Subject: Spraying drone for small rice fields

We spray rice under contract for growers whose plots are too small and too wet for a tractor. We run the machines ourselves, from depots with one mechanic each. We want a battery-powered spraying drone and would take 200 a year.

It must carry 10 litres (10 kg) of spray liquid and put it all out within 5 minutes. It flies two to three metres above the crop and should cover a strip at least 3.5 m wide. One charge must give 8 minutes in the air, starting with a full tank. Ready to fly but without liquid, it may weigh up to 17 kg.

It travels in a pick-up bed with room for 1.7 x 1.3 x 0.8 m. The propellers stay on, and their tips must ride at least 50 mm inside the sides of that space, because we break too many on the road.

People work near it, so one failed battery or battery connection must not make it fall. It will sometimes come down hard on level ground: allow for 3 g with a full tank. A snag of 10 N downwards at its widest point, or 20 N sideways at its highest, must do no harm.

Spray drift settles on everything, the air reaches 40 °C, and crews rinse the machine with clean water each evening. Crews must be able to change a damaged motor or propeller arm beside the field within 30 minutes, with hand tools.

We understand that you machine, weld, bend and cut sheet and tube, mould plastics and assemble electronics, and that you have suppliers for castings, forgings, pressings, printed parts, composites, springs and surface finishing.

The designer's answer:

## What a full tank asks

At the brief's limit the craft weighs 17 + 10 = 27 kg, or 265 N. I budget 14.4 kg dry, so 24.4 kg full. A heavier estimate puts the dry mass at 15.4 kg, so the structure is checked at 27 kg.

- Thrust: 130 N per rotor for the structure, about twice hover.
- Landing: 27 x 9.81 x 3 = 795 N.
- Spray: 10 litres in 5 minutes is 2 L/min.

## Rotors, stowing and spray width

| Choice | Taken | Alternative, and why it loses |
|---|---|---|
| Rotors | Four of 762 mm, 1.82 m² of disc | Six of 610 mm give 1.75 m², so no less power, with two more motors and arms to repair. They could survive a lost motor; four cannot. |
| Stowing | Arms fold down | Fixed arms with the blades turned lengthwise measure 1.67 m, so the tips ride 16 mm from the bed's sides. Arms swung sideways collide: the pins are 356 mm apart and the arm is 400 mm long. |
| Nozzles | Six on a 2.1 m boom | Nozzles under the rotors sit at ±0.45 m instead of ±1.0 m and lose 1.1 m of width. I expect 4 to 5 m from the boom, so they could miss 3.5 m. |
| Battery | Two packs in parallel | One double pack drops the craft when its plug or fuse fails. |

The tank hangs under the middle of the frame, so emptying it hardly shifts the balance sideways. The packs stand on top.

## Arms that lift holds open

Each arm turns on an 8 mm pin at the socket's lower corner. Lift presses the socket's back against the root: 130 N x 400 mm = 52 N m. At about 30 mm above the pin that is 1.7 kN, or 14 MPa on the two plastic bushes. A sprung plunger enters the root by 4 mm and carries only the arm's weight, three times over in a hard landing.

The 30 x 28 mm tube sees 130 x 338 / 639 mm³ = 69 MPa at the socket's mouth, so aluminium is enough. The frame takes 58 N m per arm as 0.92 kN of push and pull in two 3 mm plates, 63 mm between centres.

The boom halves swing back 45°. The rear leg stands 51° round from the pivot, so they cannot go much further. Folded, the craft measures 1.53 x 1.12 x 0.70 m, and the blade tips lie 550 mm from the centre lines.

Untied, a folded propeller could turn until a tip, some 80 mm up, struck the bed's floor. A 750 mm hook-and-loop strap ties each one to its arm. One and a half turns round the tube take 150 mm; each end has 120 mm to reach a blade, 105 mm to go round it and 75 mm to lap. In flight the four straps are wound on the rear crossbar, far below the rotors, so an empty place there shows that a propeller is still tied.

## Driving a 762 mm propeller directly

Hover takes about 2.2 N m at 2,700 rpm, and 2.4 N m at 27 kg. The motor is rated at 2.5 N m. At 120 rpm/V it makes 0.08 N m/A, so 58 A gives 4.6 N m and roughly 125 N of thrust. No reducer is needed if the motor stays cool enough: 2.4 of 2.5 N m leaves only 4%, on an estimate, so the winding's temperature in 40 °C air has to be worked out, then tested.

Thrust passes through the upper 6901 bearing into a lip in the base, not into the circlip. The speed controller is bonded to the mount's aluminium cover, which sheds its heat.

## From tank to leaf

Six hollow-cone tips of 0.39 L/min at 2.4 bar pass 2.34 L/min; the bought pump is rated at 4 L/min and 5 bar. Its ports lie 82 mm below the tank's floor, so it is fed by gravity. A sprung ball in each nozzle stops drips. A float shuts the tank's vent when liquid reaches it.

## Legs for a 3 g landing

Two hoops, two crossbars and two skids of 18 x 1.5 mm tube are welded into one frame. With 400 N on a skid's middle pad, between hoop feet 345 mm apart, the skid sees 400 x 345 / 4 / 296 mm³ = 116 MPa. The hoops see about 105 MPa at their outer clamps.

## Power, leads and a lost pack

Momentum theory gives 2.06 kW at 27 kg. At an assumed 53% overall efficiency that is 3.9 kW, or 88 A. One pack can feed this long enough to land, but no longer: at 42 V the current is 93 A, over its plug's 90 A rating and close to its 100 A fuse.

Leads run inside the arms. They cross the hinge 30 mm above the pin, so folding draws out 30 x π/2 = 47 mm; a bow inside the frame supplies it. Two 8 mm hoses serve the pump, and 6 mm hoses feed the boom.

## Materials and processes at 200 a year

| Pieces | Material | Process and what it asks |
|---|---|---|
| Frame plates, panels, hatch, tray, pump carrier | Phenolic laminate | Routed: flat parts, rounded inner corners. It insulates under the live terminals. |
| Arm roots, sockets, motor mounts, clamps, hangers | Aluminium 6061-T6 | Milled: 800 of each arm piece do not repay a die. Pockets have 5.5 mm corners. |
| Motor bases, bells; shafts; flux rings | 6061-T6; stainless 303; steel S235 | Turned; bases and bells then milled |
| Arm and boom tubes, mast rod | Aluminium 7075-T6 | Sawn; arm tubes drilled |
| Hoops, skids; crossbars | 6061-T6 tube | Hoops bent and notched, skids bent, crossbars sawn and notched; all welded. The 45 mm bends stretch the outside by 9 / 45 = 20%, more than T6 bears, so the tube must be bent as T4 and aged to T6 after welding |
| Boom bracket; mount covers, propeller plates | Aluminium 5052-H32 | Laser-cut; the bracket also bent |
| Tank | HDPE | Rotationally moulded: 3 mm wall, generous radii |
| Tank neck, outlet, breather | HDPE | Turned, spin-welded |
| Nozzle bodies, retainers | Acetal | Turned |
| Power and pump boards | FR4 | Etched, soldered, varnished |

Propellers, stators, magnets, bearings, speed controllers, packs, pump, tips and hose fittings are bought.

## Building and field repair

The landing gear is welded first. The lower plate, with its boards, is clamped onto it; then the frame closes and the tank is hung. Finished arms are pinned on and plugged in through the hatch. Pump, boom, hoses, packs and propellers follow.

A motor comes off with four cover screws, three phase plugs and four foot screws. For an arm, the packs, tray and hatch come off first, to reach its plug.

## Against the brief

| Target | Verdict |
|---|---|
| 10 litres | Estimated 10.5 to the brim; to be tested by filling |
| Out in 5 min | 10 / 2.34 = 4.3 min at the tips' rated pressure; to be tested with the pump |
| 3.5 m strip | To be tested; 4 to 5 m expected |
| 8 min | 0.8 x 710 Wh / 3.9 kW = 8.7 min at 27 kg; to be tested |
| 17 kg dry | 14.4 to 15.4 kg estimated; to be weighed |
| Bed space, blade tips | Met with the blades set across the arms: 1.53 x 1.12 x 0.70 m in 1.7 x 1.3 x 0.8 m; tips 100 mm inside, where 50 mm is asked. A strap on each arm ties them there; its grip on the road is to be tested |
| Battery fault | Pack, plug or fuse that goes open: a steady descent and landing only, by calculation; to be tested. Pack that shorts: missed, since the good pack feeds the fault through its own fuse and can blow it. An ideal diode in each pack's plus lead must block this; its heat has to be worked out, and so has the voltage that slowing rotors build up once they cannot feed a pack |
| 3 g landing | Tubes hold by calculation on both skids; welds, clamps, plates and tank fixings to be tested |
| 10 N at widest point | Boom tube holds by calculation at 104 MPa, bending about 70 mm; strap grip to be tested |
| 20 N at highest point | Mast rod holds by calculation: 20 x 126 / 21.2 mm³ = 119 MPa; antenna's tape and the rod's adhesive to be tested |
| Drift, rinsing, 40 °C | To be tested, with varnished stators |
| 30 min repair | To be tested |
| 200 a year | Met: no process needs a larger run |

Weak spots, accepted where no change is named:

- A lost rotor brings the craft down. The flight controller must fence it in, and crews must keep people far enough outside that it cannot fall on them; that distance has to be worked out.
- Nothing limits battery current, so a hard climb on one pack can blow its fuse. The flight controller, which now reads only voltage, must cap it by a current sensor in each pack's lead, and fuses, plugs and leads must be resized to leave power for steering.
- The battery plugs are the only isolator, and there is no stop button on the craft. The receiver carries a command that disarms all motors. A switch on the hand transmitter sends it, so that nobody reaches past turning blades; it is guarded, because in flight it drops the craft.
- A full 3 g landing on one skid reaches about 230 MPa, close to yield, and a bent leg means changing the whole welded gear.
- The tank has no shut-off valve, so it must be pumped empty before its strainer comes out. A clogged strainer prevents that, so it must move from inside the tank to below a new shut-off valve. Both must fit into the 82 mm above the pump's ports; their sizes and the hose's new course have to be worked out.
- The front arms fold only after the booms.
- The motors are open. Their bearings are sealed, but the stators are still specified with bare steel cores; they must be ordered varnished against drift and rinsing.

Open points, not yet in the model below:

- Holding up release: diodes, current cap with its sensors and fuses, flight fence, tank valve with its strainer, stator varnish.

design.py (build123d, millimetres) builds the pieces and their assembly, and ends with product, the parts list, where each made piece names the folder of its shop programs. Its other words: bodies: what moves as one, the first standing still; joins: how the copies of a body hold; joints: a tree, each at 0 in the pose drawn; after: joints that move first; holds_by: the pair that keeps a setting, or hand, or load; stops: copies that meet at the end of a range; springs: their two ends; cables: drawn only; order: each copy with the way it comes from, and how far; show: about six seconds of the product at work; comes_out: pulls right out; flexes: a piece that bends as the hinge; in_place: wound, tied or threaded where it sits; carries: the load of its use; yearly: how many are made in a year; spec: the ratings, loads, sizes and flows of such a product; drives: what moves each axis; tools: tool points with their payload; balances: it walks, flies, swims or balances. Part 1 of 4:

FILE: design.py
"""Four-rotor crop sprayer with a 10 litre tank, folding arms and a six-nozzle boom."""

import functools
import math

from build123d import *


UP = (Align.CENTER, Align.CENTER, Align.MIN)
DOWN = (Align.CENTER, Align.CENTER, Align.MAX)
SIDES = (-1, 1)
LEAD_IN, PUSH_FIT = 0.5, 0.08


def sin(degrees):
    return math.sin(math.radians(degrees))


def cos(degrees):
    return math.cos(math.radians(degrees))


def tan(degrees):
    return math.tan(math.radians(degrees))


def polar(radius, degrees):
    return radius * cos(degrees), radius * sin(degrees)


def corners(x, y):
    return [(i * x, j * y) for i in SIDES for j in SIDES]


# ISO metric threads and their holes
PITCH = {3: 0.5, 4: 0.7, 5: 0.8, 6: 1}
CORE = {3: 2.5, 4: 3.3, 5: 4.2, 6: 5}
CLEAR = {3: 3.4, 4: 4.5, 5: 5.5}
FITTED_HOLE = 3.1  # for an M3 bolt that also clocks what it holds
BUTTON_HEAD = {3: (5.7, 1.65, 2), 4: (7.6, 2.2, 2.5), 5: (9.5, 2.75, 3)}  # ISO 7380: across, high, key
CAP_HEAD = {3: (5.5, 3, 2.5), 4: (7, 4, 3)}  # ISO 4762
LOCK_NUT = {3: (5.5, 2.4, 4), 4: (7, 3.2, 5), 6: (10, 5.2, 7)}  # ISO 10511: flats, hexagon, high
G18, G18_PITCH, G18_CORE = 9.73, 0.907, 8.8  # G1/8 pipe thread
G14, G14_PITCH, G14_CORE = 13.16, 1.337, 11.8  # G1/4 pipe thread

# Centre frame
FRAME_Z, PLATE_T, FRAME_GAP = 456, 3, 60
FLOOR_Z = FRAME_Z + PLATE_T
ROOF_Z = FLOOR_Z + FRAME_GAP
DECK_Z = ROOF_Z + PLATE_T
FRAME_HALF, FRAME_CORNER = 178, 228  # to a side, and to a cut-off corner
PANEL_AT, PANEL_T, PANEL_L = 173, 2, 292.5
TAB_W, TAB_AT, TAB_ROOT_R = 20, (-115, 0, 115), 1.5
TAB_SLOT = (26, 2.2)
HATCH, HATCH_R, HATCH_LAP = (160, 100), 45, 14
HATCH_COVER_T, HATCH_GASKET_T, HATCH_SQUEEZE, HATCH_NUT_HOLE = 2, 1.5, 0.5, 4.2
HATCH_COVER_Z = DECK_Z + HATCH_GASKET_T - HATCH_SQUEEZE
HATCH_CORNER = [size / 2 - HATCH_R + (HATCH_R + HATCH_LAP / 2) * cos(45) for size in HATCH]
HATCH_SCREWS = [*corners(*HATCH_CORNER), *[(side * (HATCH[0] + HATCH_LAP) / 2, 0) for side in SIDES], *[(0, side * (HATCH[1] + HATCH_LAP) / 2) for side in SIDES]]
STANDOFF_D, STANDOFF_THREAD = 8, 9
OUTER_STANDOFFS = corners(80, 161) + corners(161, 62)
INNER_STANDOFFS = corners(112, 70)
GROMMET_HOLE, GROMMET_BORE = 10, 7
PUMP_LEAD_AT, AERIAL_AT, MAST_LEAD_AT = (140, 50), (0, 150), (18, -102)

# Arm hinge: x runs out along the arm from the pin, z is square to it
ARM_BEARINGS = (-45, 45, 135, 225)  # front right, rear right, rear left, front left
HINGE_R, HINGE_Z, DIHEDRAL, FOLD = 252, 472, 5, 90
ARM_L, ARM_RISE = 400, 35  # from the pin to the motor, and to the tube's axis
ARM_D, ARM_WALL, ARM_BORE = 30, 1, 30.1
JOINT_W, EYE_R, MILL_R = 36, 9, 5.5
PIN_D, PIN_PLAY, PIN_HEAD, PIN_HEAD_H, PIN_FLATS, PIN_FLATS_H = 8, 0.04, 12, 10.5, 10, 2.5
PIN_SHANK, PIN_THREAD, PIN_STUD = 26, 6, 12
DISC, DISC_T, DISC_CONE, DISC_SQUEEZE = (12.5, 6.2), 0.7, 0.3, 0.2  # DIN 2093 A 12.5; two nested give 1.2 kN, and the hinge 2.6 N m of friction
BUSH_OD, BUSH_L, BUSH_FLANGE, BUSH_FLANGE_T = 10, 7.5, 15, 1
ROOT_BACK, ROOT_WEB, ROOT_FLANGE, LUG_W = -62, -27, 6.5, 18
ROOT_POCKET, ROOT_POCKET_AT, ROOT_POCKET_FLOOR = (36, 31), 17, -14
ROOT_BOTTOM, ROOT_TOP = FLOOR_Z - HINGE_Z, ROOF_Z - HINGE_Z
ROOT_SCREWS = [(x, side * 12) for x in (-56, -37) for side in SIDES]
HEEL, HEEL_AT, RELIEF_TOP = 10, 12, 15  # the heel meets the root when the arm is folded
SEAT, SEAT_L, SEAT_BREAK = 47, 20, MILL_R  # the root's chamfer clears the fillet under the tongue
ROOT_SEAT = SEAT - 0.3  # the tongue stands clear, so that the socket's back takes the lift
LEAD_RISE, SOCKET_HOLE_RISE, HINGE_HOLE, HINGE_FLARE, LEAD_HOLE = 30, 31, 20, 2, 22  # way of the leads; an XT60 plug passes
ROOT_MOUTH = -LEAD_RISE * tan(DIHEDRAL)
SOCKET_L, SOCKET_TOP, SOCKET_CHIN, SOCKET_ROUND, SOCKET_FLOOR = 62, 54, 13, 12, 5
FORK_W, FORK_L, SLIT = 20.2, 20, 2
FORK_OFF = LUG_W / 2 + BUSH_FLANGE_T - FORK_W / 2  # the far cheek lies on its bush's flange
KEEL_SAW, KEEL_SAW_AT = 80, (63, 0)  # the slit runs out with the saw's rim, clear of the fork
JAW_AT, JAW_SAW, JAW_SAW_RISE = 28, 63, 13  # a cross slit frees the near jaw from the hinge
TONGUE_L, TONGUE_W = 17, 12
PINCH_AT, PINCH_RISE = (36, 50), 14.5
KEEL_W, KEEL_FROM, KEEL_TOP = 20, 23, 20.5
CROSS_BOLT_AT = 40
LOCK_AT, LOCK_KNOB, LOCK_KNOB_Z = -10, 12, (1, 12)  # a sprung plunger; its z is measured from the socket's top
LOCK_D, LOCK_PLAY, LOCK_HOLE, LOCK_DEPTH, LOCK_LIFT = 5, 0.05, 5.5, 4, 4.5
LOCK_SHOULDER, LOCK_GUIDE, LOCK_STEM, LOCK_PRESS = -2.5, 3.5, 3, 0.02
SLEEVE_SEAT, SLEEVE_PRESS, SLEEVE_D, SLEEVE_PLAY, SLEEVE_FOOT, SLEEVE_ROOF, SLEEVE_TOP = 7, 0.03, 8, 0.3, -6.8, 7, 8
LOCK_SPRING_D, LOCK_SPRING_WIRE, LOCK_SPRING_FREE, LOCK_SPRING_COILS = 4.6, 0.45, 12.5, 7
LOCK_SPRING_L = SLEEVE_ROOF - LOCK_SHOULDER

# Motor mount: the origin lies on the tube's axis, under the motor
MOUNT_H, MOUNT_W, MOUNT_NOSE, MOUNT_NOSE_R = 34, 54, 32, 10
MOUNT_SHOULDER, MOUNT_TAIL, NECK_W = -36, -110, 36
MOUNT_WALL, MOUNT_DECK, MOUNT_SEAT = 2, 2.5, -48  # the tube ends at the seat
NOTCH, RAIL_H = (-90, -56), 20
LUG_REACH, MOUNT_SLIT, MOUNT_SLIT_END, SLIT_SAW = 24.5, 2, -72, 50  # the slit runs out with the saw's rim
MOUNT_PINCH, MOUNT_BOLT_AT = [(-105, 19.5), (-95, 19.5)], -100
BAY_BACK, BAY_END_W, BAY_SIDE = -39, 20, (-24, 15)
COVER_T, COVER_BACK, COVER_THREAD = 1.5, -42, 8
COVER_SCREWS = [(x, side * 21) for x in (-33, 25) for side in SIDES]
LENS, LENS_T, LENS_PLAY = (22, 12), 2, 0.1
PHASE_SLOT_AT, PHASE_SLOT = -32, (18, 8.5)
ESC, ESC_AT = (50, 30, 14), -5
BULLET_D, BULLET_L, BULLET_SLEEVE, BULLET_PITCH, BULLET_BLOCK = 4, 7, (6, 10), 6.5, (8, 21, 7.5)  # 4 mm plugs of the phase leads
BULLET_AT, BULLET_Z = ESC[0] / 2 - BULLET_BLOCK[0], ESC[2] + BULLET_BLOCK[2] / 2
ARM_TUBE_L = ARM_L + MOUNT_SEAT - SOCKET_FLOOR

# Motor, 83 x 18 outrunner: z is measured from its foot
MOTOR_D, MOTOR_H, BASE_T = 94, 36, 3.5
FOOT_SCREWS, FOOT_THREAD = corners(15.5, 15.5), 8  # four M3 on a 31 square
SPIGOT_D, SPIGOT_H, SPIGOT_PLAY = 28, 2, 0.05
STATOR_D, STATOR_BORE, STATOR_Z, STATOR_H, STATOR_SEAT = 83, 52, 8, 18, 56
SLOTS, POLES, YOKE_D, TOOTH_W, END_TURN = 36, 42, 58, 2, 3
HUB_TOP, BOND = STATOR_Z + STATOR_H, 0.05
HUB_HOLES, HUB_HOLE = [polar(19.5, 90 * k + side * 17) for k in range(4) for side in SIDES], 8
VENTS, SPOKE_W, VENT_R, BASE_VENT, BELL_VENT = 6, 7, 3.5, (28.5, 43), (20, 40)
BEARING_D, BEARING_OD, BEARING_W, BEARING_RING = 12, 24, 6, 15.8  # 6901
BEARING_Z, BEARING_LIP, BEARING_SEAT = (3, 18), 21, BEARING_OD + 0.02
WAVE_WASHER, WAVE_T, WAVE_ROOM, WAVE_SQUEEZE = (23.6, 19.6), 0.3, 1, 0.2
CIRCLIP_TOP, SHAFT_FOOT = BEARING_Z[0] - WAVE_ROOM, BEARING_Z[0] + 0.5  # the shaft ends short, so that its screw clamps the inner rings
SPACER_D, SPACER_BORE, SPACER_COLLAR, SPACER_COLLAR_W = 15.5, 12.1, 23.4, 8
SPACER_L = BEARING_Z[1] - BEARING_Z[0] - BEARING_W
BORE_TOP = BEARING_Z[1] + BEARING_W
CIRCLIP_GROOVE, CIRCLIP_GROOVE_W, CIRCLIP_T = 25.2, 1.3, 1.2  # DIN 472 24 x 1.2
MAGNET_ID, RING_ID, RING_LEDGE, RING_Z, RING_TOP = 84, 91, 90, 4.5, 32.5
BELL_UNDER, BELL_EDGE, BELL_CROWN, BELL_NOSE = 30, 33.5, 86, 15.5
BOSS_D, BOSS_TOP, BELL_BORE = 34, 43, 11.97
COLLAR_D, COLLAR_ROOM, COLLAR_H, PILOT_D, PILOT_H, SHAFT_THREAD = 15, 16, 2, 10, 7, 11
PROP_SCREWS = [polar(11.5, 45 + 90 * k) for k in range(4)]  # four M3 on a 23 circle

# Propeller, 30 x 10.5 inch
PROP_HUB, PROP_HUB_H, PROP_PLATE, PROP_PLATE_T, BLADE_LAND = 38, 9, 32, 2, 1.2
BLADE = [  # radius, chord, twist, thickness over the land, rise
    (0, 30, 0, 5, 0), (32, 33, 9, 5.5, 0.5), (64, 50, 22, 5.2, 3.5), (96, 65, 24, 4.4, 6), (128, 70, 19, 3.7, 7.5), (160, 68, 15, 3.1, 8.5), (192, 62, 12.5, 2.5, 9),
    (224, 56, 11, 2, 9.5), (256, 49, 9.5, 1.6, 10), (288, 42, 8.5, 1.2, 10.5), (320, 35, 7.5, 0.9, 11), (352, 26, 7, 0.6, 11.5), (381, 11, 6.5, 0.3, 12)]
PROP_SETTING = (25, -60, -145, 150)  # how each stands to its arm

# Landing gear
LEG_D, LEG_WALL, LEG_BEND_R, LEG_SPLAY, LEG_LEAN = 18, 1.5, 45, 15, 9
PAD_T, TAPE_W, TAPE_T = 4, 6, 0.3
SKID_Z = LEG_D / 2 + PAD_T + TAPE_T
TRACK, HOOP_Y, BAR_Z = 640, 104, 172
CLAMP_L, CLAMP_W, CLAMP_H, CLAMP_GAP, CLAMP_SCREW = 32, 8, 11, 1, 12.5  # the height is from the tube's axis
HOOP_Z = FRAME_Z - CLAMP_H
HOOP_DROP = (HOOP_Z - SKID_Z) / cos(LEG_LEAN)
HOOP_HALF = TRACK / 2 - HOOP_DROP * tan(LEG_SPLAY)
BAR_DROP = (HOOP_Z - BAR_Z) / cos(LEG_LEAN)
BAR_HALF, BAR_Y = HOOP_HALF + BAR_DROP * tan(LEG_SPLAY), HOOP_Y + BAR_DROP * sin(LEG_LEAN)
COPE, WELD_VENT = 3, 3  # a notched end stops this short of the other tube's axis
SKID_FRONT, SKID_KNEE, SKID_TOE, SKID_RISE = -292, 196, 112, 16
PAD_L, PAD_WRAP, PAD_AT, TOE_PAD_AT = 84, 354, (-246, 0), 50
LEG_CLAMPS = [(x, side * HOOP_Y) for side in SIDES for x in (-160, -54, 54, 160)]
LEG_CLAMP_SCREWS = [(x, y + side * CLAMP_SCREW) for x, y in LEG_CLAMPS for side in SIDES]

# Tank: z is measured from its top
TANK_Z, TANK_L, TANK_W, TANK_SIDE, TANK_H, TANK_WALL, TANK_R = 428, 350, 274, 94, 171, 3, 7  # it holds 10.5 litres
SUMP = (90, 80)
RECESS_W, END_RECESS_W, RECESS_DEPTH, RECESS_TAPER, TANK_LIP = 172, 150, 28, 8, 20
GUSSET_W, GUSSET_KNEE, GUSSET_FOOT = 58, 42, 88
FILLER_AT, CUP_D, CUP_DEPTH, SPOUT_W, SPOUT_H, SPOUT_RISE, SPOUT_R, SPOUT_BLEND = 300, 68, 34, 44, 29, 12, 11, 4
FILLER_HOLE, OUTLET_HOLE, BREATHER_HOLE = 50, 16, 18
BEAD_PITCH, BEAD_L, BEAD_R, BEAD_DEPTH = 85, 190, 14, 5  # three of them stiffen the top
BREATHER_AT, BREATHER_H, BREATHER_BORE, BREATHER_FLANGE, BREATHER_SPIGOT = BEAD_PITCH / 2, 20, 4, (24, 2), 5
FLOAT_D, FLOAT_CHAMBER, FLOAT_ROOF, FLOAT_SEAT, FLOAT_PIN, FLOAT_PIN_Z = 10, 13, 13, 118, (2, 16), -1.5
FLOAT_Z = FLOAT_PIN_Z + (FLOAT_PIN[0] + FLOAT_D) / 2
FLOAT_LIFT = FLOAT_ROOF + FLOAT_CHAMBER / 2 / tan(FLOAT_SEAT / 2) - FLOAT_D / 2 / sin(FLOAT_SEAT / 2) - FLOAT_Z
NECK_THREAD, NECK_PITCH, NECK_FLANGE, NECK_H, NECK_BORE, NECK_RELIEF = 60, 2, 2, 13, 46, 3
CAP_D, CAP_H, CAP_TOP, GASKET_T, GASKET_SQUEEZE = 74, 15, 3, 2, 0.3
CAP_Z = NECK_H + GASKET_T - GASKET_SQUEEZE + CAP_TOP - CAP_H
OUTLET_D, OUTLET_L, OUTLET_FLANGE, OUTLET_FLANGE_T, OUTLET_BORE, OUTLET_THREAD = 19, 16, 28, 3, 10, 9
OUTLET_CORE, STUD_THREAD = 13, 7  # how deep the port is drilled, and how far the elbow goes in
HANGER_L, HANGER_T, HANGER_SCREW, HANGER_WINDOW = 50, 10, 19, (26, 17)
TANK_BOSS_HOLE, TANK_BOSS_L, TANK_BOSS_FLANGE = 13, 10, (18, 2)
INSERT_D, INSERT_L, INSERT_THREAD, INSERT_TOP = 6.4, 10, 8.5, TANK_BOSS_FLANGE[1] + 1
HANGER_H = FRAME_Z - TANK_Z - INSERT_TOP
HANGERS = [(0, -121, 0), (0, 121, 0), (-159, 0, 90), (159, 0, 90)]  # x, y, turn
TANK_SCREWS = [(x + side * HANGER_SCREW * cos(turn), y + side * HANGER_SCREW * sin(turn)) for x, y, turn in HANGERS for side in SIDES]

# Pump: z is measured from the motor's face
PUMP_Z, PUMP_MOTOR_D, PUMP_MOTOR_L = 122, 48, 74
PUMP_END_CAP, SEAM = 14, 0.6
PUMP_SHAFT, PUMP_ROTOR = 5, (32, 50)
FOOT_W, FOOT_T, FOOT_SCREW, FOOT_ROWS, FOOT_STRAP, FOOT_LIFT = 96, 1.5, 40, (70, 114), 14, 6
CARRIER_Y = -BAR_Y - CLAMP_H  # its rear face
CARRIER_BOTTOM, CARRIER_TOP, CARRIER_WINDOW, CARRIER_WINDOW_AT, CARRIER_CLAMP = 61, 192, (34, 12), (28, 92), 36
CARRIER_CLAMP_SCREWS = [(x, BAR_Z + z) for x, z in corners(CARRIER_CLAMP, CLAMP_SCREW)]
PUMP_FOOT_SCREWS = [(side * FOOT_SCREW, z) for z in FOOT_ROWS for side in SIDES]
PUMP_Y = CARRIER_Y - PLATE_T - FOOT_LIFT - FOOT_T - PUMP_MOTOR_D / 2
PUMP_W, PUMP_R, PUMP_SCREWS = 58, 7, corners(22.5, 22.5)
HOUSING_D, HOUSING_H, HOUSING_FLANGE = 50, 17, 7
HEAD_SEAM, HEAD_FLANGE_TOP, HEAD_TOP, HEAD_BLOCK, HEAD_BLOCK_R = 30, 40, 68, (44, 30), 5.5
HEAD_RIBS, HEAD_RIB_PITCH, HEAD_RIB_T = 3, 13, 2.5
PORT_Z, PORT_D, PORT_REACH, PORT_THREAD, PORT_BORE, PORT_DEPTH = 53, 22, 45, 9, 6, 25
SWITCH = (42, 26, 15)

# Boom
BOOM_SPAN, BOOM_D, BOOM_WALL, BOOM_Y, BOOM_Z = 2100, 12, 1, -134, 150
BOOM_PIVOT, BOOM_FOLD = 56, 45
NOZZLE_AT = (200, 600, 1000)
KNUCKLE_D, KNUCKLE_NOSE, KNUCKLE_FORK, KNUCKLE_L, KNUCKLE_SEAT, KNUCKLE_FLATS, KNUCKLE_PIVOT = 18, 6.5, 8, 34, 12, 14, 4.2
BRACKET_T, BRACKET_BEND_R, BRACKET_FLANGE_W, BRACKET_DROP, BRACKET_BACK = 5, 7.5, 56, 26, 24
BRACKET_BEND_Y = CARRIER_Y - BOOM_Y + BRACKET_T + BRACKET_BEND_R
BRACKET_SCREWS = [(side * 20, BOOM_Z - 17) for side in SIDES]
FRICTION_WASHER, FRICTION_WASHER_T = (12, 4.3), 1  # shim washers, picked in steps of 0.05 to slide into the fork
KNUCKLE_SLOT = BRACKET_T + 2 * FRICTION_WASHER_T
BOOM_TUBE_L = BOOM_SPAN / 2 - BOOM_PIVOT - KNUCKLE_SEAT
BOOM_STRAP_AT, STRAP_PEEL, STRAP_LAP = 140, 130, 100  # the free end laps the crossbar to this angle
BLADE_STRAP_AT, BLADE_STRAP_PITCH, BLADE_STRAP_HALVES = (-120, -40, 40, 120), 1.8, 15  # wound on the rear crossbar in flight, in 15 half turns; on the road they tie the blades
STRAP_BAR = (-BAR_Y - BOOM_Y, BAR_Z - BOOM_Z)
MANIFOLD_AT, MANIFOLD_LIFT, MANIFOLD_H, MANIFOLD_PORT, MANIFOLD_REACH, MANIFOLD_SCREW = 10, 7, 14, 7, 21, 10
TEE_D, TEE_REACH, TEE_GRIP, TIE_AT = 12, 20, 14, 13
MAIN_HOSE, MAIN_BORE, BOOM_HOSE, BOOM_BORE, HOSE_SAG = 8, 5.5, 6, 4, 16
MAIN_GRIP, ELBOW_AXIS, ELBOW_REACH, ELBOW_TURN = 18.5, 15.5, 23.5, -35
PORT_MOUTH, TEE_BEHIND = PORT_REACH + 21, (BOOM_D + TEE_D) / 2

# Nozzle: z is measured from its tip
NOZZLE_DROP, NOZZLE_STEM, NOZZLE_SHANK, NOZZLE_D = 76, 6, 9, 14
NOZZLE_LEVELS = (20, 34, 40, 55)  # foot of the body, both ends of its taper, top of the shank
TIP_D, TIP_NOSE, TIP_SHOULDER, TIP_FLUTES = 17, 9, 10, 12
TIP_STUD, TIP_BORE, ORIFICE, ORIFICE_L = 6, 4, 1.2, 2
NOZZLE_BORE, NOZZLE_INLET, NOZZLE_SEAT, NOZZLE_THREAD, NOZZLE_CORE = 5, 3.5, 45, 7, 9.5
RETAINER_L, RETAINER_FLANGE, RETAINER_BORE, RETAINER_Z = 3, (8, 1), 2.5, NOZZLE_LEVELS[0] + NOZZLE_CORE
BALL_D, BALL_LIFT, SPRING_D, SPRING_WIRE, SPRING_FREE, SPRING_COILS = 4.5, 1, 4, 0.25, 11.2, 8
BALL_Z, SPRING_Z = NOZZLE_SEAT - math.sqrt(BALL_D**2 - NOZZLE_INLET**2) / 2, RETAINER_Z + RETAINER_L
SPRING_L = BALL_Z - math.sqrt(BALL_D**2 - (SPRING_D - 2 * SPRING_WIRE) ** 2) / 2 - SPRING_Z

# Batteries and mast
TRAY, TRAY_T, TRAY_LIFT, TRAY_WINDOW, TRAY_WINDOWS = (240, 160), 2, 5, (56, 44), corners(40, 45)
BATTERY, BATTERY_Y, BATTERY_PAD_T, BATTERY_BLOCK_L = (208, 52, 88), 54, 2, 150
TRAY_Z = DECK_Z + TRAY_LIFT
BATTERY_Z = TRAY_Z + TRAY_T + BATTERY_PAD_T
STRAP_AT, STRAP_W, STRAP_T = 49, 22, 1.5
XT90, XT90_AT, XT90_SCREW = (21, 10), [(135, -36), (135, 36)], 15.5
MAST_AT, MAST_TOP, MAST_D, MAST_GRIP = (0, -125), 703, 6, 15
MAST_FOOT, MAST_FOOT_T, MAST_POST, MAST_POST_H, MAST_THREAD = 22, 3, 10, 55, 10
MAST_DOWEL, MAST_DOWEL_AT, MAST_DOWEL_HOLE = (2, 6), 8, 2.1  # keeps the compass from turning
MAST_LEAD, MAST_TIE_Z = 3, (650, 596)
SEAT_D, SEAT_STEM, SEAT_H, SEAT_GRIP, PUCK_D, PUCK_H = 26, 9, 16, 10, 54, 7
MAST_L = MAST_TOP - PUCK_H - SEAT_H + SEAT_GRIP - (DECK_Z + MAST_POST_H - MAST_GRIP)
LAMP_AT = (-8, -100)

# Electronics
VOLTS = 44.4
BOARD_T, BOARD_LIFT, BOARD_HOLE, BOARD_R = 1.6, 5, 3.2, 4
POWER_BOARD, POWER_BOARD_AT, POWER_BOARD_HOLES = (72, 120), 70, corners(31, 28)
PUMP_BOARD, PUMP_BOARD_AT, PUMP_BOARD_HOLES = (50, 60), -50, corners(20, 25)
BOARD_SCREWS = [(POWER_BOARD_AT + x, y) for x, y in POWER_BOARD_HOLES] + [(PUMP_BOARD_AT + x, y) for x, y in PUMP_BOARD_HOLES]
KEY_HOLES = [*TANK_SCREWS, *[at for at in BOARD_SCREWS if abs(at[0]) > HATCH[0] / 2]]  # tank and boards come out with the frame shut
BOARD_Z = FLOOR_Z + BOARD_LIFT
XT60, XT60_AT, XT60_POLE, XT60_HOLE = (16, 18, 8.5), 17, 3.6, 2.7
XT60_PINS = corners(XT60_AT, POWER_BOARD[1] / 2 - 15.9)  # the mouths are flush with the board's edge
FUSE_AT, FUSE_PITCH, FUSE_BLADE, MINUS_AT = (-13, 7), 30, 0.8, (-2, 26)
TERMINAL, TERMINAL_HOLE, SPRING_WASHER = (10, 10, 6), 5.3, 0.5
TERMINAL_GRID, TERMINAL_PIN, TERMINAL_PIN_HOLE = 4.435, (1.13, 1.13, 2.5), 1.85
TERMINAL_PINS = [(i * TERMINAL_GRID, j * TERMINAL_GRID) for i in (-1, 0, 1) for j in (-1, 0, 1) if i or j]
BUS_TERMINALS, PACK_TERMINALS = [[(FUSE_AT[0] + end * FUSE_PITCH / 2, side * FUSE_AT[1]) for side in SIDES] for end in SIDES]  # each pack's fuse bridges a pair
MINUS_TERMINALS = [(MINUS_AT[0], side * MINUS_AT[1]) for side in SIDES]
TERMINALS = BUS_TERMINALS + PACK_TERMINALS + MINUS_TERMINALS  # on the power board, under the hatch
LUG_T, LUG_BARREL, LUG_REACHES = 1, 7.5, (8, 19)
PUMP_LEAD, LEG_TIES, BAR_TIE = 4, (70, 210), 200  # it is tied at these drops on the leg, and on the crossbar
LEAD_OFF = (LEG_D + PUMP_LEAD) / 2
AUX_PLUGS, VH_POLE = {"flight": (-29, -18), "pump": (-29, 18)}, 1.98  # JST VH
PUMP_BOARD_PLUGS = {"supply": (-18, -8), "pump": (19, -8), "control": (-19, 15)}
POWER_MODULE, POWER_MODULE_AT = (36, 20, 10), (-50, -45)
CONTROLLER, CONTROLLER_PAD_T, RECEIVER, RECEIVER_AT = (44, 60, 16), 4, (24, 40, 10), (0, 70)


def outline(*points, on=Plane.XY):
    """A closed sketch through (x, y) or (x, y, radius of that corner)."""
    with BuildSketch(on) as sketch:
        with BuildLine():
            FilletPolyline(*[p[:2] for p in points], radius=[p[2] if len(p) > 2 else 0 for p in points], close=True)
        make_face()
    return sketch.sketch


def half_section(*points):
    """The sketch of a turned piece, through (diameter, z) or (diameter, z, chamfer of that corner)."""
    spots, broken = [Vector(p[0] / 2, p[1]) for p in points], []
    for k, (point, spot) in enumerate(zip(points, spots)):
        near = spots[k - 1], spots[(k + 1) % len(spots)]
        broken += [spot + (other - spot).normalized() * point[2] for other in near] if len(point) > 2 else [spot]
    with BuildSketch(Plane.XZ) as sketch:
        Polygon(*broken, align=None)
    return sketch.sketch


def blind_hole(d, depth, lead_in=0.0):
    """Goes down from each current location."""
    Cylinder(d / 2, depth, align=DOWN, mode=Mode.SUBTRACT)
    if lead_in:
        Cone(d / 2, d / 2 + lead_in, lead_in, align=DOWN, mode=Mode.SUBTRACT)


def tapped_hole(d, depth):
    """A blind metric thread, drilled three pitches deeper."""
    blind_hole(d, depth)
    blind_hole(CORE[d], depth + 3 * PITCH[d])


def flared_mouth(d, flare):
    """Countersinks a hole at each current location; the cone runs on through what stands before it."""
    Cone(d / 2, d / 2 + 2 * flare, 2 * flare, mode=Mode.SUBTRACT)


def facing(point, way):
    """A place on a face whose outward normal is way."""
    return Plane(point, z_dir=way).location


def tilted(x, z):
    """A point of the arm's side view, as the root sees it."""
    return x * cos(DIHEDRAL) - z * sin(DIHEDRAL), x * sin(DIHEDRAL) + z * cos(DIHEDRAL)


def hexagon(flats, height, z=0.0, mode=Mode.ADD):
    with BuildSketch(Plane.XY.offset(z)) as sketch:
        RegularPolygon(flats / 2, 6, major_radius=False)
    extrude(sketch.sketch, height, mode=mode)


def make_tube(d, bore, length):
    with BuildPart() as tube:
        Cylinder(d / 2, length, align=UP)
        Hole(bore / 2)
    return tube.part




def frame_outline():
    """What both plates share: the edge, the panels' slots and the holes for roots and standoffs."""
    with BuildSketch() as sketch:
        Rectangle(2 * FRAME_HALF, 2 * FRAME_HALF)
        Rectangle(2 * FRAME_CORNER, 2 * FRAME_CORNER, rotation=45, mode=Mode.INTERSECT)
        fillet(sketch.vertices(), 5)
        with PolarLocations(PANEL_AT, 4), Locations(*[(0, at) for at in TAB_AT]):
            SlotOverall(*TAB_SLOT, rotation=90, mode=Mode.SUBTRACT)
        with PolarLocations(HINGE_R, 4, start_angle=45), Locations(*ROOT_SCREWS):
            Circle(CLEAR[4] / 2, mode=Mode.SUBTRACT)
        with Locations(*OUTER_STANDOFFS, *INNER_STANDOFFS):
            Circle(CLEAR[3] / 2, mode=Mode.SUBTRACT)
    return sketch.sketch


def make_lower_plate():
    with BuildPart() as plate:
        extrude(frame_outline(), PLATE_T)
        with Locations(*TANK_SCREWS):
            Hole(CLEAR[4] / 2)
        with Locations(*LEG_CLAMP_SCREWS, *BOARD_SCREWS):
            Hole(CLEAR[3] / 2)
        with Locations(PUMP_LEAD_AT, AERIAL_AT):
            Hole(GROMMET_HOLE / 2)
    return plate.part


def make_upper_plate():
    with BuildPart() as plate:
        extrude(frame_outline(), PLATE_T)
        with BuildSketch():
            RectangleRounded(*HATCH, HATCH_R)
            with Locations(*XT90_AT):
                RectangleRounded(XT90[1] + 0.6, XT90[0] + 0.6, 1.5)  # XT90 panel socket
        extrude(amount=PLATE_T, mode=Mode.SUBTRACT)
        with Locations(*XT90_AT), GridLocations(0, 2 * XT90_SCREW, 1, 2):
            Hole(CLEAR[3] / 2)
        with Locations(MAST_AT):
            Hole(CLEAR[4] / 2)
            with Locations((0, MAST_DOWEL_AT)):
                Hole(MAST_DOWEL_HOLE / 2)
        with Locations(MAST_LEAD_AT, *KEY_HOLES):
            Hole(GROMMET_HOLE / 2)
        with Locations(*HATCH_SCREWS):
            Hole(HATCH_NUT_HOLE / 2)
    return plate.part


def make_hatch_cover(thickness=HATCH_COVER_T):
    with BuildPart() as cover:
        with BuildSketch():
            RectangleRounded(HATCH[0] + 2 * HATCH_LAP, HATCH[1] + 2 * HATCH_LAP, HATCH_R + HATCH_LAP)
        extrude(amount=thickness)
        with Locations(*HATCH_SCREWS):
            Hole(CLEAR[3] / 2)
    return cover.part


def make_hatch_gasket():
    with BuildPart() as gasket:
        add(make_hatch_cover(HATCH_GASKET_T))
        with BuildSketch():
            RectangleRounded(*HATCH, HATCH_R)
        extrude(amount=HATCH_GASKET_T, mode=Mode.SUBTRACT)
    return gasket.part


def make_side_panel():
    with BuildPart() as panel:
        with BuildSketch() as sketch:
            Rectangle(PANEL_L, FRAME_GAP)
            with Locations(*[(at, 0) for at in TAB_AT]):
                Rectangle(TAB_W, FRAME_GAP + 2 * PLATE_T)
            fillet([v for v in sketch.vertices() if abs(v.Y) < FRAME_GAP / 2 + 1 and abs(v.X) < PANEL_L / 2 - 1], TAB_ROOT_R)
        extrude(amount=PANEL_T)
    return panel.part


def make_standoff():
    with BuildPart() as standoff:
        revolve(half_section((0, 0), (STANDOFF_D, 0, 0.3), (STANDOFF_D, FRAME_GAP, 0.3), (0, FRAME_GAP)), Axis.Z)
        with Locations((0, 0, FRAME_GAP), facing((0, 0, 0), (0, 0, -1))):
            tapped_hole(3, STANDOFF_THREAD)
    return standoff.part


def make_battery_tray():
    with BuildPart() as tray:
        with BuildSketch():
            RectangleRounded(*TRAY, 8)
            with Locations(*TRAY_WINDOWS):
                RectangleRounded(*TRAY_WINDOW, 8, mode=Mode.SUBTRACT)
        extrude(amount=TRAY_T)
        with Locations(*INNER_STANDOFFS):
            Hole(CLEAR[3] / 2)
    return tray.part


def make_foam_pad(length, width, thickness):
    with BuildPart() as pad:
        with BuildSketch():
            RectangleRounded(length, width, 3)
        extrude(amount=thickness)
    return pad.part


def make_battery_pad():
    return make_foam_pad(BATTERY[0], TRAY[1], BATTERY_PAD_T)


def make_controller_pad():
    return make_foam_pad(*CONTROLLER[:2], CONTROLLER_PAD_T)


def make_battery_block():  # keeps the packs apart under the straps
    with BuildPart() as block:
        Box(BATTERY_BLOCK_L, 2 * BATTERY_Y - BATTERY[1], BATTERY[2], align=UP)
    return block.part


def make_mast_foot():
    with BuildPart() as foot:
        revolve(half_section((0, 0), (MAST_FOOT, 0, 0.3), (MAST_FOOT, MAST_FOOT_T, 0.5), (MAST_POST, MAST_FOOT_T), (MAST_POST, MAST_POST_H, 1), (0, MAST_POST_H)), Axis.Z)
        with Locations((0, 0, MAST_POST_H)):
            blind_hole(MAST_D + 0.1, MAST_GRIP, 0.3)
        with Locations(facing((0, 0, 0), (0, 0, -1))):
            tapped_hole(4, MAST_THREAD)
        with Locations((0, MAST_DOWEL_AT)):
            Hole(MAST_DOWEL[0] / 2)
    return foot.part


def make_mast_rod():
    with BuildPart() as rod:
        Cylinder(MAST_D / 2, MAST_L, align=UP)
    return rod.part


def make_antenna_seat():
    with BuildPart() as seat:
        revolve(half_section((0, 0), (SEAT_STEM, 0, 0.3), (SEAT_STEM, SEAT_H / 2), (SEAT_D, SEAT_H - 1.5), (SEAT_D, SEAT_H, 0.3), (0, SEAT_H)), Axis.Z)
        with Locations(facing((0, 0, 0), (0, 0, -1))):
            blind_hole(MAST_D + 0.1, SEAT_GRIP, 0.3)
    return seat.part


def make_board(size, holes):
    with BuildPart() as board:
        with BuildSketch():
            RectangleRounded(*size, BOARD_R)
        extrude(amount=BOARD_T)
        with Locations(*holes):
            Hole(BOARD_HOLE / 2)
    return board.part


def make_power_board():
    with BuildPart() as board:
        add(make_board(POWER_BOARD, POWER_BOARD_HOLES))
        with Locations(*TERMINALS):
            Hole(TERMINAL_HOLE / 2)
            with Locations(*TERMINAL_PINS):
                Hole(TERMINAL_PIN_HOLE / 2)
        with Locations(*XT60_PINS), GridLocations(2 * XT60_POLE, 0, 2, 1):
            Hole(XT60_HOLE / 2)
    return board.part


def make_pump_board():
    return make_board(PUMP_BOARD, PUMP_BOARD_HOLES)


# Arms


def make_arm_root():
    top, bottom, seat_end = ROOT_TOP - ROOT_FLANGE, ROOT_BOTTOM + ROOT_FLANGE, tilted(-SEAT_L, ROOT_SEAT)
    with BuildPart() as root:
        with BuildSketch(Plane.XZ) as side:
            add(outline((ROOT_BACK, ROOT_BOTTOM), (-HEEL / 2, ROOT_BOTTOM), (EYE_R / 2, -EYE_R * cos(30)), (0, 0), tilted(0, ROOT_SEAT - SEAT_BREAK), tilted(-SEAT_BREAK, ROOT_SEAT), (*seat_end, MILL_R),
                        (seat_end[0] - 4, ROOT_TOP), (ROOT_BACK, ROOT_TOP), (ROOT_BACK, top), (ROOT_WEB, top, MILL_R), (ROOT_WEB, bottom, MILL_R), (ROOT_BACK, bottom)))
            Circle(EYE_R)
            fillet(side.vertices().sort_by_distance(tilted(0, EYE_R))[0], MILL_R)
        extrude(amount=JOINT_W / 2, both=True)
        for way in SIDES:  # room for the socket's cheeks; its back wall stops the heel
            relief = outline((*tilted(-HEEL, RELIEF_TOP), MILL_R), tilted(-HEEL, -2 * EYE_R), tilted(2 * EYE_R, -2 * EYE_R), tilted(2 * EYE_R, RELIEF_TOP), on=Plane.XZ.offset(-way * LUG_W / 2))
            extrude(relief, JOINT_W / 2, dir=(0, way, 0), mode=Mode.SUBTRACT)
            with Locations(facing((0, way * LUG_W / 2, 0), (0, way, 0))):
                blind_hole(BUSH_OD, LUG_W / 2, LEAD_IN)
        with BuildSketch(Plane.YZ.offset(ROOT_WEB)):
            with Locations((0, ROOT_POCKET_AT)):
                RectangleRounded(ROOT_POCKET[1], ROOT_POCKET[0], MILL_R)
        extrude(amount=ROOT_POCKET_FLOOR - ROOT_WEB, mode=Mode.SUBTRACT)
        with Locations(*ROOT_SCREWS):
            Hole(4 / 2)
        with Locations(facing((ROOT_MOUTH, 0, LEAD_RISE), (1, 0, 0))):
            Hole(HINGE_HOLE / 2)
            flared_mouth(HINGE_HOLE, HINGE_FLARE)
        with Locations(Rot(0, -DIHEDRAL, 0) * Pos(LOCK_AT, 0, ROOT_SEAT)):
            blind_hole(LOCK_HOLE, HINGE_HOLE / 2)  # on into the leads' hole, so that no dirt packs in it
    return root.part


def make_arm_socket():
    with BuildPart() as socket:
        with BuildSketch(Plane.XZ) as side:
            add(outline((0, 0), (0, -EYE_R), (HEEL_AT - 3, -HEEL), (HEEL_AT, -HEEL), (SOCKET_L, SOCKET_CHIN), (SOCKET_L, SOCKET_TOP), (-TONGUE_L, SOCKET_TOP), (-TONGUE_L, SEAT), (0, SEAT, MILL_R)))
            Circle(EYE_R)
            fillet(side.vertices().sort_by_distance((0, EYE_R))[0], MILL_R)
        extrude(amount=JOINT_W / 2, both=True)
        with BuildSketch(Plane.YZ):  # the barrel is round on top
            with Locations((0, SOCKET_TOP)):
                RectangleRounded(JOINT_W, 2 * SOCKET_TOP + 2 * HEEL, SOCKET_ROUND, align=(Align.CENTER, Align.MAX))
        extrude(amount=SOCKET_L, both=True, mode=Mode.INTERSECT)
        for way in SIDES:  # the tongue is left between two cuts
            beside = outline((0, way * TONGUE_W / 2, MILL_R), (-2 * TONGUE_L, way * TONGUE_W / 2), (-2 * TONGUE_L, way * JOINT_W), (0, way * JOINT_W), on=Plane.XY.offset(SEAT - MILL_R))
            extrude(beside, SOCKET_TOP, dir=(0, 0, 1), mode=Mode.SUBTRACT)
        for way in SIDES:  # the keel under the barrel is set back
            recess = outline((KEEL_FROM, KEEL_TOP, MILL_R), (KEEL_FROM, -HEEL), (2 * SOCKET_L, -HEEL), (2 * SOCKET_L, KEEL_TOP), on=Plane.XZ.offset(-way * KEEL_W / 2))
            extrude(recess, JOINT_W / 2, dir=(0, way, 0), mode=Mode.SUBTRACT)
        with BuildSketch(Plane.XY.offset(RELIEF_TOP)):
            with Locations((0, FORK_OFF)):
                RectangleRounded(2 * FORK_L, FORK_W, MILL_R)
        extrude(amount=-SOCKET_TOP, mode=Mode.SUBTRACT)
        with Locations(facing((SOCKET_L, 0, ARM_RISE), (1, 0, 0))):
            blind_hole(ARM_BORE, SOCKET_L - SOCKET_FLOOR, LEAD_IN)
        with Locations(facing((0, 0, SOCKET_HOLE_RISE), (-1, 0, 0))):
            blind_hole(HINGE_HOLE, SOCKET_FLOOR)
            flared_mouth(HINGE_HOLE, HINGE_FLARE)
        with BuildSketch(Plane.XZ):
            with Locations(KEEL_SAW_AT):
                Circle(KEEL_SAW / 2)
        extrude(amount=SLIT / 2, both=True, mode=Mode.SUBTRACT)
        with BuildSketch(Plane.YZ.offset(JAW_AT)):
            with Locations((-JAW_SAW / 2, JAW_SAW_RISE - JAW_SAW / 2)):
                SlotCenterToCenter(JAW_SAW, JAW_SAW, rotation=90)
        extrude(amount=SLIT / 2, both=True, mode=Mode.SUBTRACT)
        with Locations(Plane.XZ):
            Hole(PIN_D / 2)
            with Locations((CROSS_BOLT_AT, ARM_RISE)):
                Hole(FITTED_HOLE / 2)
        with Locations(*[facing((x, -KEEL_W / 2, PINCH_RISE), (0, -1, 0)) for x in PINCH_AT]):
            blind_hole(4, KEEL_W)
            blind_hole(CLEAR[4], KEEL_W / 2)
        with Locations(facing((0, -JOINT_W / 2, 0), (0, -1, 0))):
            blind_hole(PIN_HEAD, JOINT_W / 2, LEAD_IN)
        with Locations((LOCK_AT, 0, SOCKET_TOP)):
            blind_hole(SLEEVE_SEAT, SOCKET_TOP - SEAT + 1)
    return socket.part


def make_hinge_pin():
    """Its head runs through the near cheek and bears on the bush's flange, so that the disc springs squeeze the lug against the far cheek and leave the fork unbent."""
    head, d = PIN_HEAD - PIN_PLAY, PIN_D - PIN_PLAY
    with BuildPart() as pin:
        revolve(half_section((0, PIN_HEAD_H), (head, PIN_HEAD_H, 0.8), (head, 0), (d, 0), (d, -PIN_SHANK, LEAD_IN), (PIN_THREAD, -PIN_SHANK), (PIN_THREAD, -PIN_SHANK - PIN_STUD, 0.7),
                             (0, -PIN_SHANK - PIN_STUD)), Axis.Z)
        with Locations((0, 0, PIN_HEAD_H)), GridLocations(0, PIN_FLATS + 2, 1, 2):
            Box(PIN_HEAD, 2, PIN_FLATS_H, align=DOWN, mode=Mode.SUBTRACT)
    return pin.part


def make_lock_pin():  # the root's chamfer lifts it as the arm is raised; its upper shoulder keeps it in the sleeve
    d, stem, tip, stop, top = LOCK_D - LOCK_PLAY, LOCK_STEM + LOCK_PRESS, ROOT_SEAT - SOCKET_TOP - LOCK_DEPTH, SLEEVE_ROOF - LOCK_LIFT, LOCK_KNOB_Z[1]
    with BuildPart() as pin:
        revolve(half_section((0, tip), (d, tip, 0.8), (d, LOCK_SHOULDER), (LOCK_GUIDE, LOCK_SHOULDER), (LOCK_GUIDE, stop), (stem, stop), (stem, top, 0.3), (0, top)), Axis.Z)
    return pin.part


def make_lock_sleeve():
    seat, hole = SLEEVE_SEAT + SLEEVE_PRESS, LOCK_STEM + 0.1
    with BuildPart() as sleeve:
        revolve(half_section((LOCK_D, SLEEVE_FOOT), (seat, SLEEVE_FOOT, 0.3), (seat, 0), (SLEEVE_D, 0), (SLEEVE_D, SLEEVE_TOP, 0.3), (hole, SLEEVE_TOP), (hole, SLEEVE_ROOF), (LOCK_D, SLEEVE_ROOF)), Axis.Z)
    return sleeve.part


def make_lock_knob():
    (foot, top), bore = LOCK_KNOB_Z, SLEEVE_D + SLEEVE_PLAY
    with BuildPart() as knob:
        revolve(half_section((bore, foot), (LOCK_KNOB, foot, 0.3), (LOCK_KNOB, top, 0.8), (LOCK_STEM, top), (LOCK_STEM, SLEEVE_TOP), (bore, SLEEVE_TOP)), Axis.Z)
    return knob.part


def make_lock_spring():  # it presses with 2 N, and with 5 N when the knob is lifted
    return make_tube(LOCK_SPRING_D, LOCK_SPRING_D - 2 * LOCK_SPRING_WIRE, LOCK_SPRING_L)


def make_arm_tube():
    with BuildPart() as tube:
        with BuildSketch(Plane.YZ):
            Circle(ARM_D / 2)
            Circle(ARM_D / 2 - ARM_WALL, mode=Mode.SUBTRACT)
        extrude(amount=ARM_TUBE_L)
        with Locations(facing((CROSS_BOLT_AT - SOCKET_FLOOR, 0, 0), (0, 1, 0)), (ARM_L + MOUNT_BOLT_AT - SOCKET_FLOOR, 0, 0)):
            Hole(FITTED_HOLE / 2)  # they clock the tube in the socket, and the motor on the tube
    return tube.part


def make_motor_mount():
    half, neck, bottom, taper = MOUNT_W / 2, NECK_W / 2, -MOUNT_H / 2, MOUNT_SHOULDER - (MOUNT_W - NECK_W) / 2
    bay_side = [(BAY_BACK, BAY_END_W / 2), (BAY_SIDE[0], half - MOUNT_WALL), (BAY_SIDE[1], half - MOUNT_WALL), (MOUNT_NOSE - MOUNT_WALL, BAY_END_W / 2)]
    with BuildPart() as mount:
        extrude(outline((MOUNT_NOSE, -half, MOUNT_NOSE_R), (MOUNT_NOSE, half, MOUNT_NOSE_R), (MOUNT_SHOULDER, half, MILL_R), (taper, neck, MILL_R), (NOTCH[0] + LUG_REACH - neck, neck, MILL_R),
                        (NOTCH[0], LUG_REACH, 3), (MOUNT_TAIL, LUG_REACH, 3), (MOUNT_TAIL, -neck), (taper, -neck, MILL_R), (MOUNT_SHOULDER, -half, MILL_R)), MOUNT_H / 2, both=True)
        bay = outline(*[(x, y, MILL_R) for x, y in bay_side], *[(x, -y, MILL_R) for x, y in bay_side[::-1]], on=Plane.XY.offset(bottom))  # for the speed controller
        extrude(bay, MOUNT_H - MOUNT_DECK, dir=(0, 0, 1), mode=Mode.SUBTRACT)
        with Locations(*[(sum(NOTCH) / 2, 0, way * (MOUNT_H + RAIL_H) / 4) for way in SIDES]):
            Box(NOTCH[1] - NOTCH[0], MOUNT_W, (MOUNT_H - RAIL_H) / 2, mode=Mode.SUBTRACT)
        with Locations(facing((MOUNT_TAIL, 0, 0), (-1, 0, 0))):
            blind_hole(ARM_BORE, MOUNT_SEAT - MOUNT_TAIL, LEAD_IN)
            blind_hole(LEAD_HOLE, BAY_SIDE[0] - MOUNT_TAIL)
        with BuildSketch():
            with Locations((MOUNT_TAIL, (ARM_D + SLIT_SAW) / 2 - 1)):
                SlotCenterToCenter(2 * (MOUNT_SLIT_END - MOUNT_TAIL), SLIT_SAW)
        extrude(amount=MOUNT_SLIT / 2, both=True, mode=Mode.SUBTRACT)
        with BuildSketch(Plane.YZ.offset(MOUNT_NOSE)):
            SlotOverall(*LENS, rotation=90)
        extrude(amount=-2 * MOUNT_WALL, mode=Mode.SUBTRACT)
        with BuildSketch(Plane.XY.offset(MOUNT_H / 2)):
            with Locations((PHASE_SLOT_AT, 0)):
                SlotOverall(*PHASE_SLOT, rotation=90)
        extrude(amount=-MOUNT_DECK, mode=Mode.SUBTRACT)
        with Locations((0, 0, MOUNT_H / 2)):
            blind_hole(SPIGOT_D, MOUNT_DECK, LEAD_IN)
            with Locations(*FOOT_SCREWS):
                blind_hole(CLEAR[3], MOUNT_DECK)
        with Locations(*[facing((x, y, bottom), (0, 0, -1)) for x, y in MOUNT_PINCH]):
            blind_hole(3, MOUNT_H)
            blind_hole(CLEAR[3], MOUNT_H / 2)
        with Locations(*[facing((x, y, bottom), (0, 0, -1)) for x, y in COVER_SCREWS]):
            tapped_hole(3, COVER_THREAD)
        with Locations((MOUNT_BOLT_AT, 0)):
            Hole(FITTED_HOLE / 2)
    return mount.part


def make_mount_cover():
    """Closes the mount from below and cools the speed controller."""
    half, back = MOUNT_W / 2, MOUNT_W / 2 - (MOUNT_SHOULDER - COVER_BACK)
    with BuildPart() as cover:
        extrude(outline((MOUNT_NOSE, -half, MOUNT_NOSE_R), (MOUNT_NOSE, half, MOUNT_NOSE_R), (MOUNT_SHOULDER, half, MILL_R), (COVER_BACK, back, MILL_R), (COVER_BACK, -back, MILL_R), (MOUNT_SHOULDER, -half, MILL_R)), COVER_T)
        with Locations(*COVER_SCREWS):
            Hole(CLEAR[3] / 2)
    return cover.part


def make_lens():
    with BuildPart() as lens:
        with BuildSketch():
            SlotOverall(LENS[0] - LENS_PLAY, LENS[1] - LENS_PLAY)
        extrude(amount=LENS_T)
    return lens.part


# Motors


def vents(radii):
    """Cooling windows between spokes; one lies on -x."""
    with BuildSketch() as sketch:
        Circle(radii[1])
        Circle(radii[0], mode=Mode.SUBTRACT)
        with PolarLocations(sum(radii) / 2, VENTS, start_angle=180 / VENTS):
            Rectangle(radii[1] - radii[0] + 4, SPOKE_W, mode=Mode.SUBTRACT)
        fillet(sketch.vertices(), VENT_R)
    return sketch.sketch


def make_motor_base():
    spigot, hub, groove = SPIGOT_D - SPIGOT_PLAY, STATOR_BORE - BOND, CIRCLIP_TOP - CIRCLIP_GROOVE_W
    with BuildPart() as base:
        revolve(half_section((BEARING_SEAT, -SPIGOT_H, LEAD_IN), (spigot, -SPIGOT_H, LEAD_IN), (spigot, 0), (MOTOR_D, 0, 0.5), (MOTOR_D, BASE_T, 0.3), (STATOR_SEAT, BASE_T), (STATOR_SEAT, STATOR_Z),
                             (hub, STATOR_Z), (hub, HUB_TOP, LEAD_IN), (BEARING_LIP, HUB_TOP), (BEARING_LIP, BORE_TOP), (BEARING_SEAT, BORE_TOP), (BEARING_SEAT, CIRCLIP_TOP),
                             (CIRCLIP_GROOVE, CIRCLIP_TOP), (CIRCLIP_GROOVE, groove), (BEARING_SEAT, groove)), Axis.Z)
        extrude(vents(BASE_VENT), BASE_T, mode=Mode.SUBTRACT)
        with Locations(*HUB_HOLES):
            Hole(HUB_HOLE / 2)
        with Locations(*[facing((x, y, 0), (0, 0, -1)) for x, y in FOOT_SCREWS]):
            tapped_hole(3, FOOT_THREAD)
    return base.part


def make_bearing_spacer():  # between the inner rings; its collar clears the outer rings, and keeps it in line until the shaft is in
    low, high = [(SPACER_L + side * SPACER_COLLAR_W) / 2 for side in SIDES]
    with BuildPart() as spacer:
        revolve(half_section((SPACER_BORE, 0, 0.3), (SPACER_D, 0), (SPACER_D, low), (SPACER_COLLAR, low), (SPACER_COLLAR, high), (SPACER_D, high), (SPACER_D, SPACER_L), (SPACER_BORE, SPACER_L, 0.3)), Axis.Z)
    return spacer.part


def make_motor_shaft():
    foot, collar, pilot, top = SHAFT_FOOT, BOSS_TOP - COLLAR_H, PILOT_D - 0.1, BOSS_TOP + PILOT_H
    with BuildPart() as shaft:
        revolve(half_section((0, foot), (BEARING_D, foot, LEAD_IN), (BEARING_D, collar), (COLLAR_D, collar), (COLLAR_D, BOSS_TOP), (pilot, BOSS_TOP), (pilot, top, LEAD_IN), (0, top)), Axis.Z)
        with Locations(facing((0, 0, foot), (0, 0, -1))):
            tapped_hole(5, SHAFT_THREAD)
    return shaft.part


def make_flux_ring():
    with BuildPart() as ring:
        revolve(half_section((RING_LEDGE, RING_Z), (MOTOR_D, RING_Z, 0.3), (MOTOR_D, RING_TOP, 0.3), (RING_ID, RING_TOP, 0.3), (RING_ID, STATOR_Z), (RING_LEDGE, STATOR_Z)), Axis.Z)
    return ring.part

def make_motor_bell():
    with BuildPart() as bell:
        revolve(half_section((BELL_BORE, BORE_TOP), (BELL_NOSE, BORE_TOP, 0.3), (BELL_NOSE, BELL_UNDER), (RING_ID - BOND, BELL_UNDER, LEAD_IN), (RING_ID - BOND, RING_TOP), (MOTOR_D, RING_TOP),
                             (MOTOR_D, BELL_EDGE), (BELL_CROWN, MOTOR_H), (BOSS_D, MOTOR_H), (BOSS_D, BOSS_TOP, 0.5), (COLLAR_ROOM, BOSS_TOP), (COLLAR_ROOM, BOSS_TOP - COLLAR_H),
                             (BELL_BORE, BOSS_TOP - COLLAR_H, LEAD_IN)), Axis.Z)
        extrude(vents(BELL_VENT), MOTOR_H, mode=Mode.SUBTRACT)
        with Locations(*PROP_SCREWS):
            Hole(3 / 2)
    return bell.part


def make_propeller_plate():
    with BuildPart() as plate:
        Cylinder(PROP_PLATE / 2, PROP_PLATE_T, align=UP)
        with Locations(*PROP_SCREWS):
            Hole(CLEAR[3] / 2)
    return plate.part


# Landing gear


def bent_tube(*points):
    """Leg tube along a line in the XZ plane."""
    with BuildPart() as tube:
        with BuildLine(Plane.XZ) as path:
            FilletPolyline(*points, radius=LEG_BEND_R)
        with BuildSketch(Plane(path.line @ 0, z_dir=path.line % 0)):
            Circle(LEG_D / 2)
            Circle(LEG_D / 2 - LEG_WALL, mode=Mode.SUBTRACT)
        sweep(path=path.line)
    return tube.part


def make_leg_hoop():
    foot_x, foot_z = TRACK / 2 - COPE * sin(LEG_SPLAY), -HOOP_DROP + COPE * cos(LEG_SPLAY)
    with BuildPart() as hoop:
        add(bent_tube((-foot_x, foot_z), (-HOOP_HALF, 0), (HOOP_HALF, 0), (foot_x, foot_z)))
        with Locations(*[facing((side * TRACK / 2, 0, -HOOP_DROP), (0, cos(LEG_LEAN), sin(LEG_LEAN))) for side in SIDES]):
            Cylinder(LEG_D / 2, 2 * LEG_D, mode=Mode.SUBTRACT)  # notched for the skid
        with Locations(facing((0, 0, -LEG_D / 2), (0, 0, -1))):
            Hole(WELD_VENT / 2, LEG_D / 2)
    return hoop.part


def make_crossbar():
    reach = BAR_HALF - COPE / cos(LEG_SPLAY)
    with BuildPart() as bar:
        with BuildSketch(Plane.YZ):
            Circle(LEG_D / 2)
            Circle(LEG_D / 2 - LEG_WALL, mode=Mode.SUBTRACT)
        extrude(amount=BAR_HALF, both=True)
        for side in SIDES:
            split(bisect_by=Plane((side * reach, 0, 0), z_dir=(side * cos(LEG_SPLAY), 0, sin(LEG_SPLAY))), keep=Keep.BOTTOM)
            with Locations(facing((side * BAR_HALF, 0, 0), (-side * sin(LEG_SPLAY), 0, cos(LEG_SPLAY)))):
                Cylinder(LEG_D / 2, 2 * LEG_D, mode=Mode.SUBTRACT)  # notched for the leg
        with Locations(facing((0, 0, -LEG_D / 2), (0, 0, -1))):
            blind_hole(WELD_VENT, LEG_D / 2)
    return bar.part


def make_skid():
    toe = polar(SKID_TOE, SKID_RISE)
    return bent_tube((SKID_FRONT, 0), (SKID_KNEE, 0), (SKID_KNEE + toe[0], toe[1]))


def make_clamp_half(hole):
    """Two of them close round a leg tube, which lies along y."""
    with BuildPart() as half:
        with BuildSketch(Plane.XZ):
            with Locations((0, CLAMP_GAP / 2)):
                Rectangle(CLAMP_L, CLAMP_H - CLAMP_GAP / 2, align=(Align.CENTER, Align.MIN))
            Circle(LEG_D / 2, mode=Mode.SUBTRACT)
        extrude(amount=CLAMP_W / 2, both=True)
        with GridLocations(2 * CLAMP_SCREW, 0, 2, 1):
            Hole(hole / 2)
    return half.part


def make_clamp_seat():  # tapped through: it is screwed to its plate from above, and takes the cap's screws from below
    return make_clamp_half(3)


def make_clamp_cap():
    return make_clamp_half(CLEAR[3])


# Tank


def tank_recess(width, half):
    """The hollow in one side, under the lip, with its gusset; the side lies at y = -half."""
    back = RECESS_DEPTH - half
    with BuildPart() as recess:
        extrude(outline((-width / 2, -half), (width / 2, -half), (width / 2 - RECESS_TAPER, back), (RECESS_TAPER - width / 2, back), on=Plane.XY.offset(-TANK_LIP)), TANK_H, dir=(0, 0, -1))
        extrude(outline((-half, 0), (-half, -GUSSET_KNEE), (back, -GUSSET_FOOT), (back, 0), on=Plane.YZ), GUSSET_W / 2, both=True, mode=Mode.SUBTRACT)
    return recess.part


@functools.cache
def tank_body():
    def funnel(top, bottom, on):
        return outline((-top / 2, 0), (-top / 2, -TANK_SIDE), (-bottom / 2, -TANK_H), (bottom / 2, -TANK_H), (top / 2, -TANK_SIDE), (top / 2, 0), on=on)

    with BuildPart() as body:
        extrude(funnel(TANK_L, SUMP[0], Plane.XZ), TANK_L, both=True)
        extrude(funnel(TANK_W, SUMP[1], Plane.YZ), TANK_L, both=True, mode=Mode.INTERSECT)
        with PolarLocations(0, 2):
            add(tank_recess(RECESS_W, TANK_W / 2), mode=Mode.SUBTRACT)
        add(tank_recess(END_RECESS_W, TANK_L / 2), rotation=(0, 0, -90), mode=Mode.SUBTRACT)
        fillet(body.edges(), TANK_R)
    return body.part


SPOUT_FLOOR = Plane((FILLER_AT, 0, -CUP_DEPTH), x_dir=(0, 1, 0), z_dir=(-sin(SPOUT_RISE), 0, cos(SPOUT_RISE)))


def tank_spout(wall):
    """The filler cup and its sloping duct; with a wall, the room inside them."""
    with BuildPart() as spout:
        with Locations((FILLER_AT, 0, -wall)):
            Cylinder(CUP_D / 2 - wall, 2 * CUP_DEPTH, align=DOWN)
        split(bisect_by=SPOUT_FLOOR.offset(wall))
        fillet(spout.faces().filter_by(GeomType.PLANE).edges(), TANK_R - 1 - wall)
        with BuildSketch(Plane(SPOUT_FLOOR.offset(SPOUT_H / 2 + 1).origin, x_dir=(0, 1, 0), z_dir=SPOUT_FLOOR.y_dir).offset(CUP_D / 8)):
            RectangleRounded(SPOUT_W - 2 * wall, SPOUT_H - 2 * wall, SPOUT_R - wall)
        extrude(amount=FILLER_AT - TANK_L / 2 + 10)
    return spout.part


def tank_bead(wall):
    with BuildPart() as bead:
        with BuildSketch():
            SlotOverall(BEAD_L + 2 * wall, 2 * (BEAD_R + wall), rotation=90)
            split(bisect_by=Plane.YZ)
        revolve(axis=Axis.Y)
    return bead.part.rotate(Axis.Y, -90)


def tank_skin(wall):
    """Body and spout, blended; with a wall, the room inside them."""
    with BuildPart() as skin:
        add(offset(tank_body(), -wall, mode=Mode.PRIVATE) if wall else tank_body())
        add(tank_spout(wall))
        fillet(skin.faces().filter_by(Axis.X).sort_by_distance((TANK_L / 2, SPOUT_W, -TANK_SIDE / 2))[0].inner_wires()[0].edges(), SPOUT_BLEND + wall)
        with Locations((0, 0, BEAD_R - BEAD_DEPTH)), GridLocations(BEAD_PITCH, 0, 3, 1):
            add(tank_bead(wall), mode=Mode.SUBTRACT)
        fillet([edge for rim in skin.faces().filter_by(Axis.Z).sort_by(SortBy.AREA)[-1].inner_wires() for edge in rim.edges()], TANK_R - wall)
    return skin.part
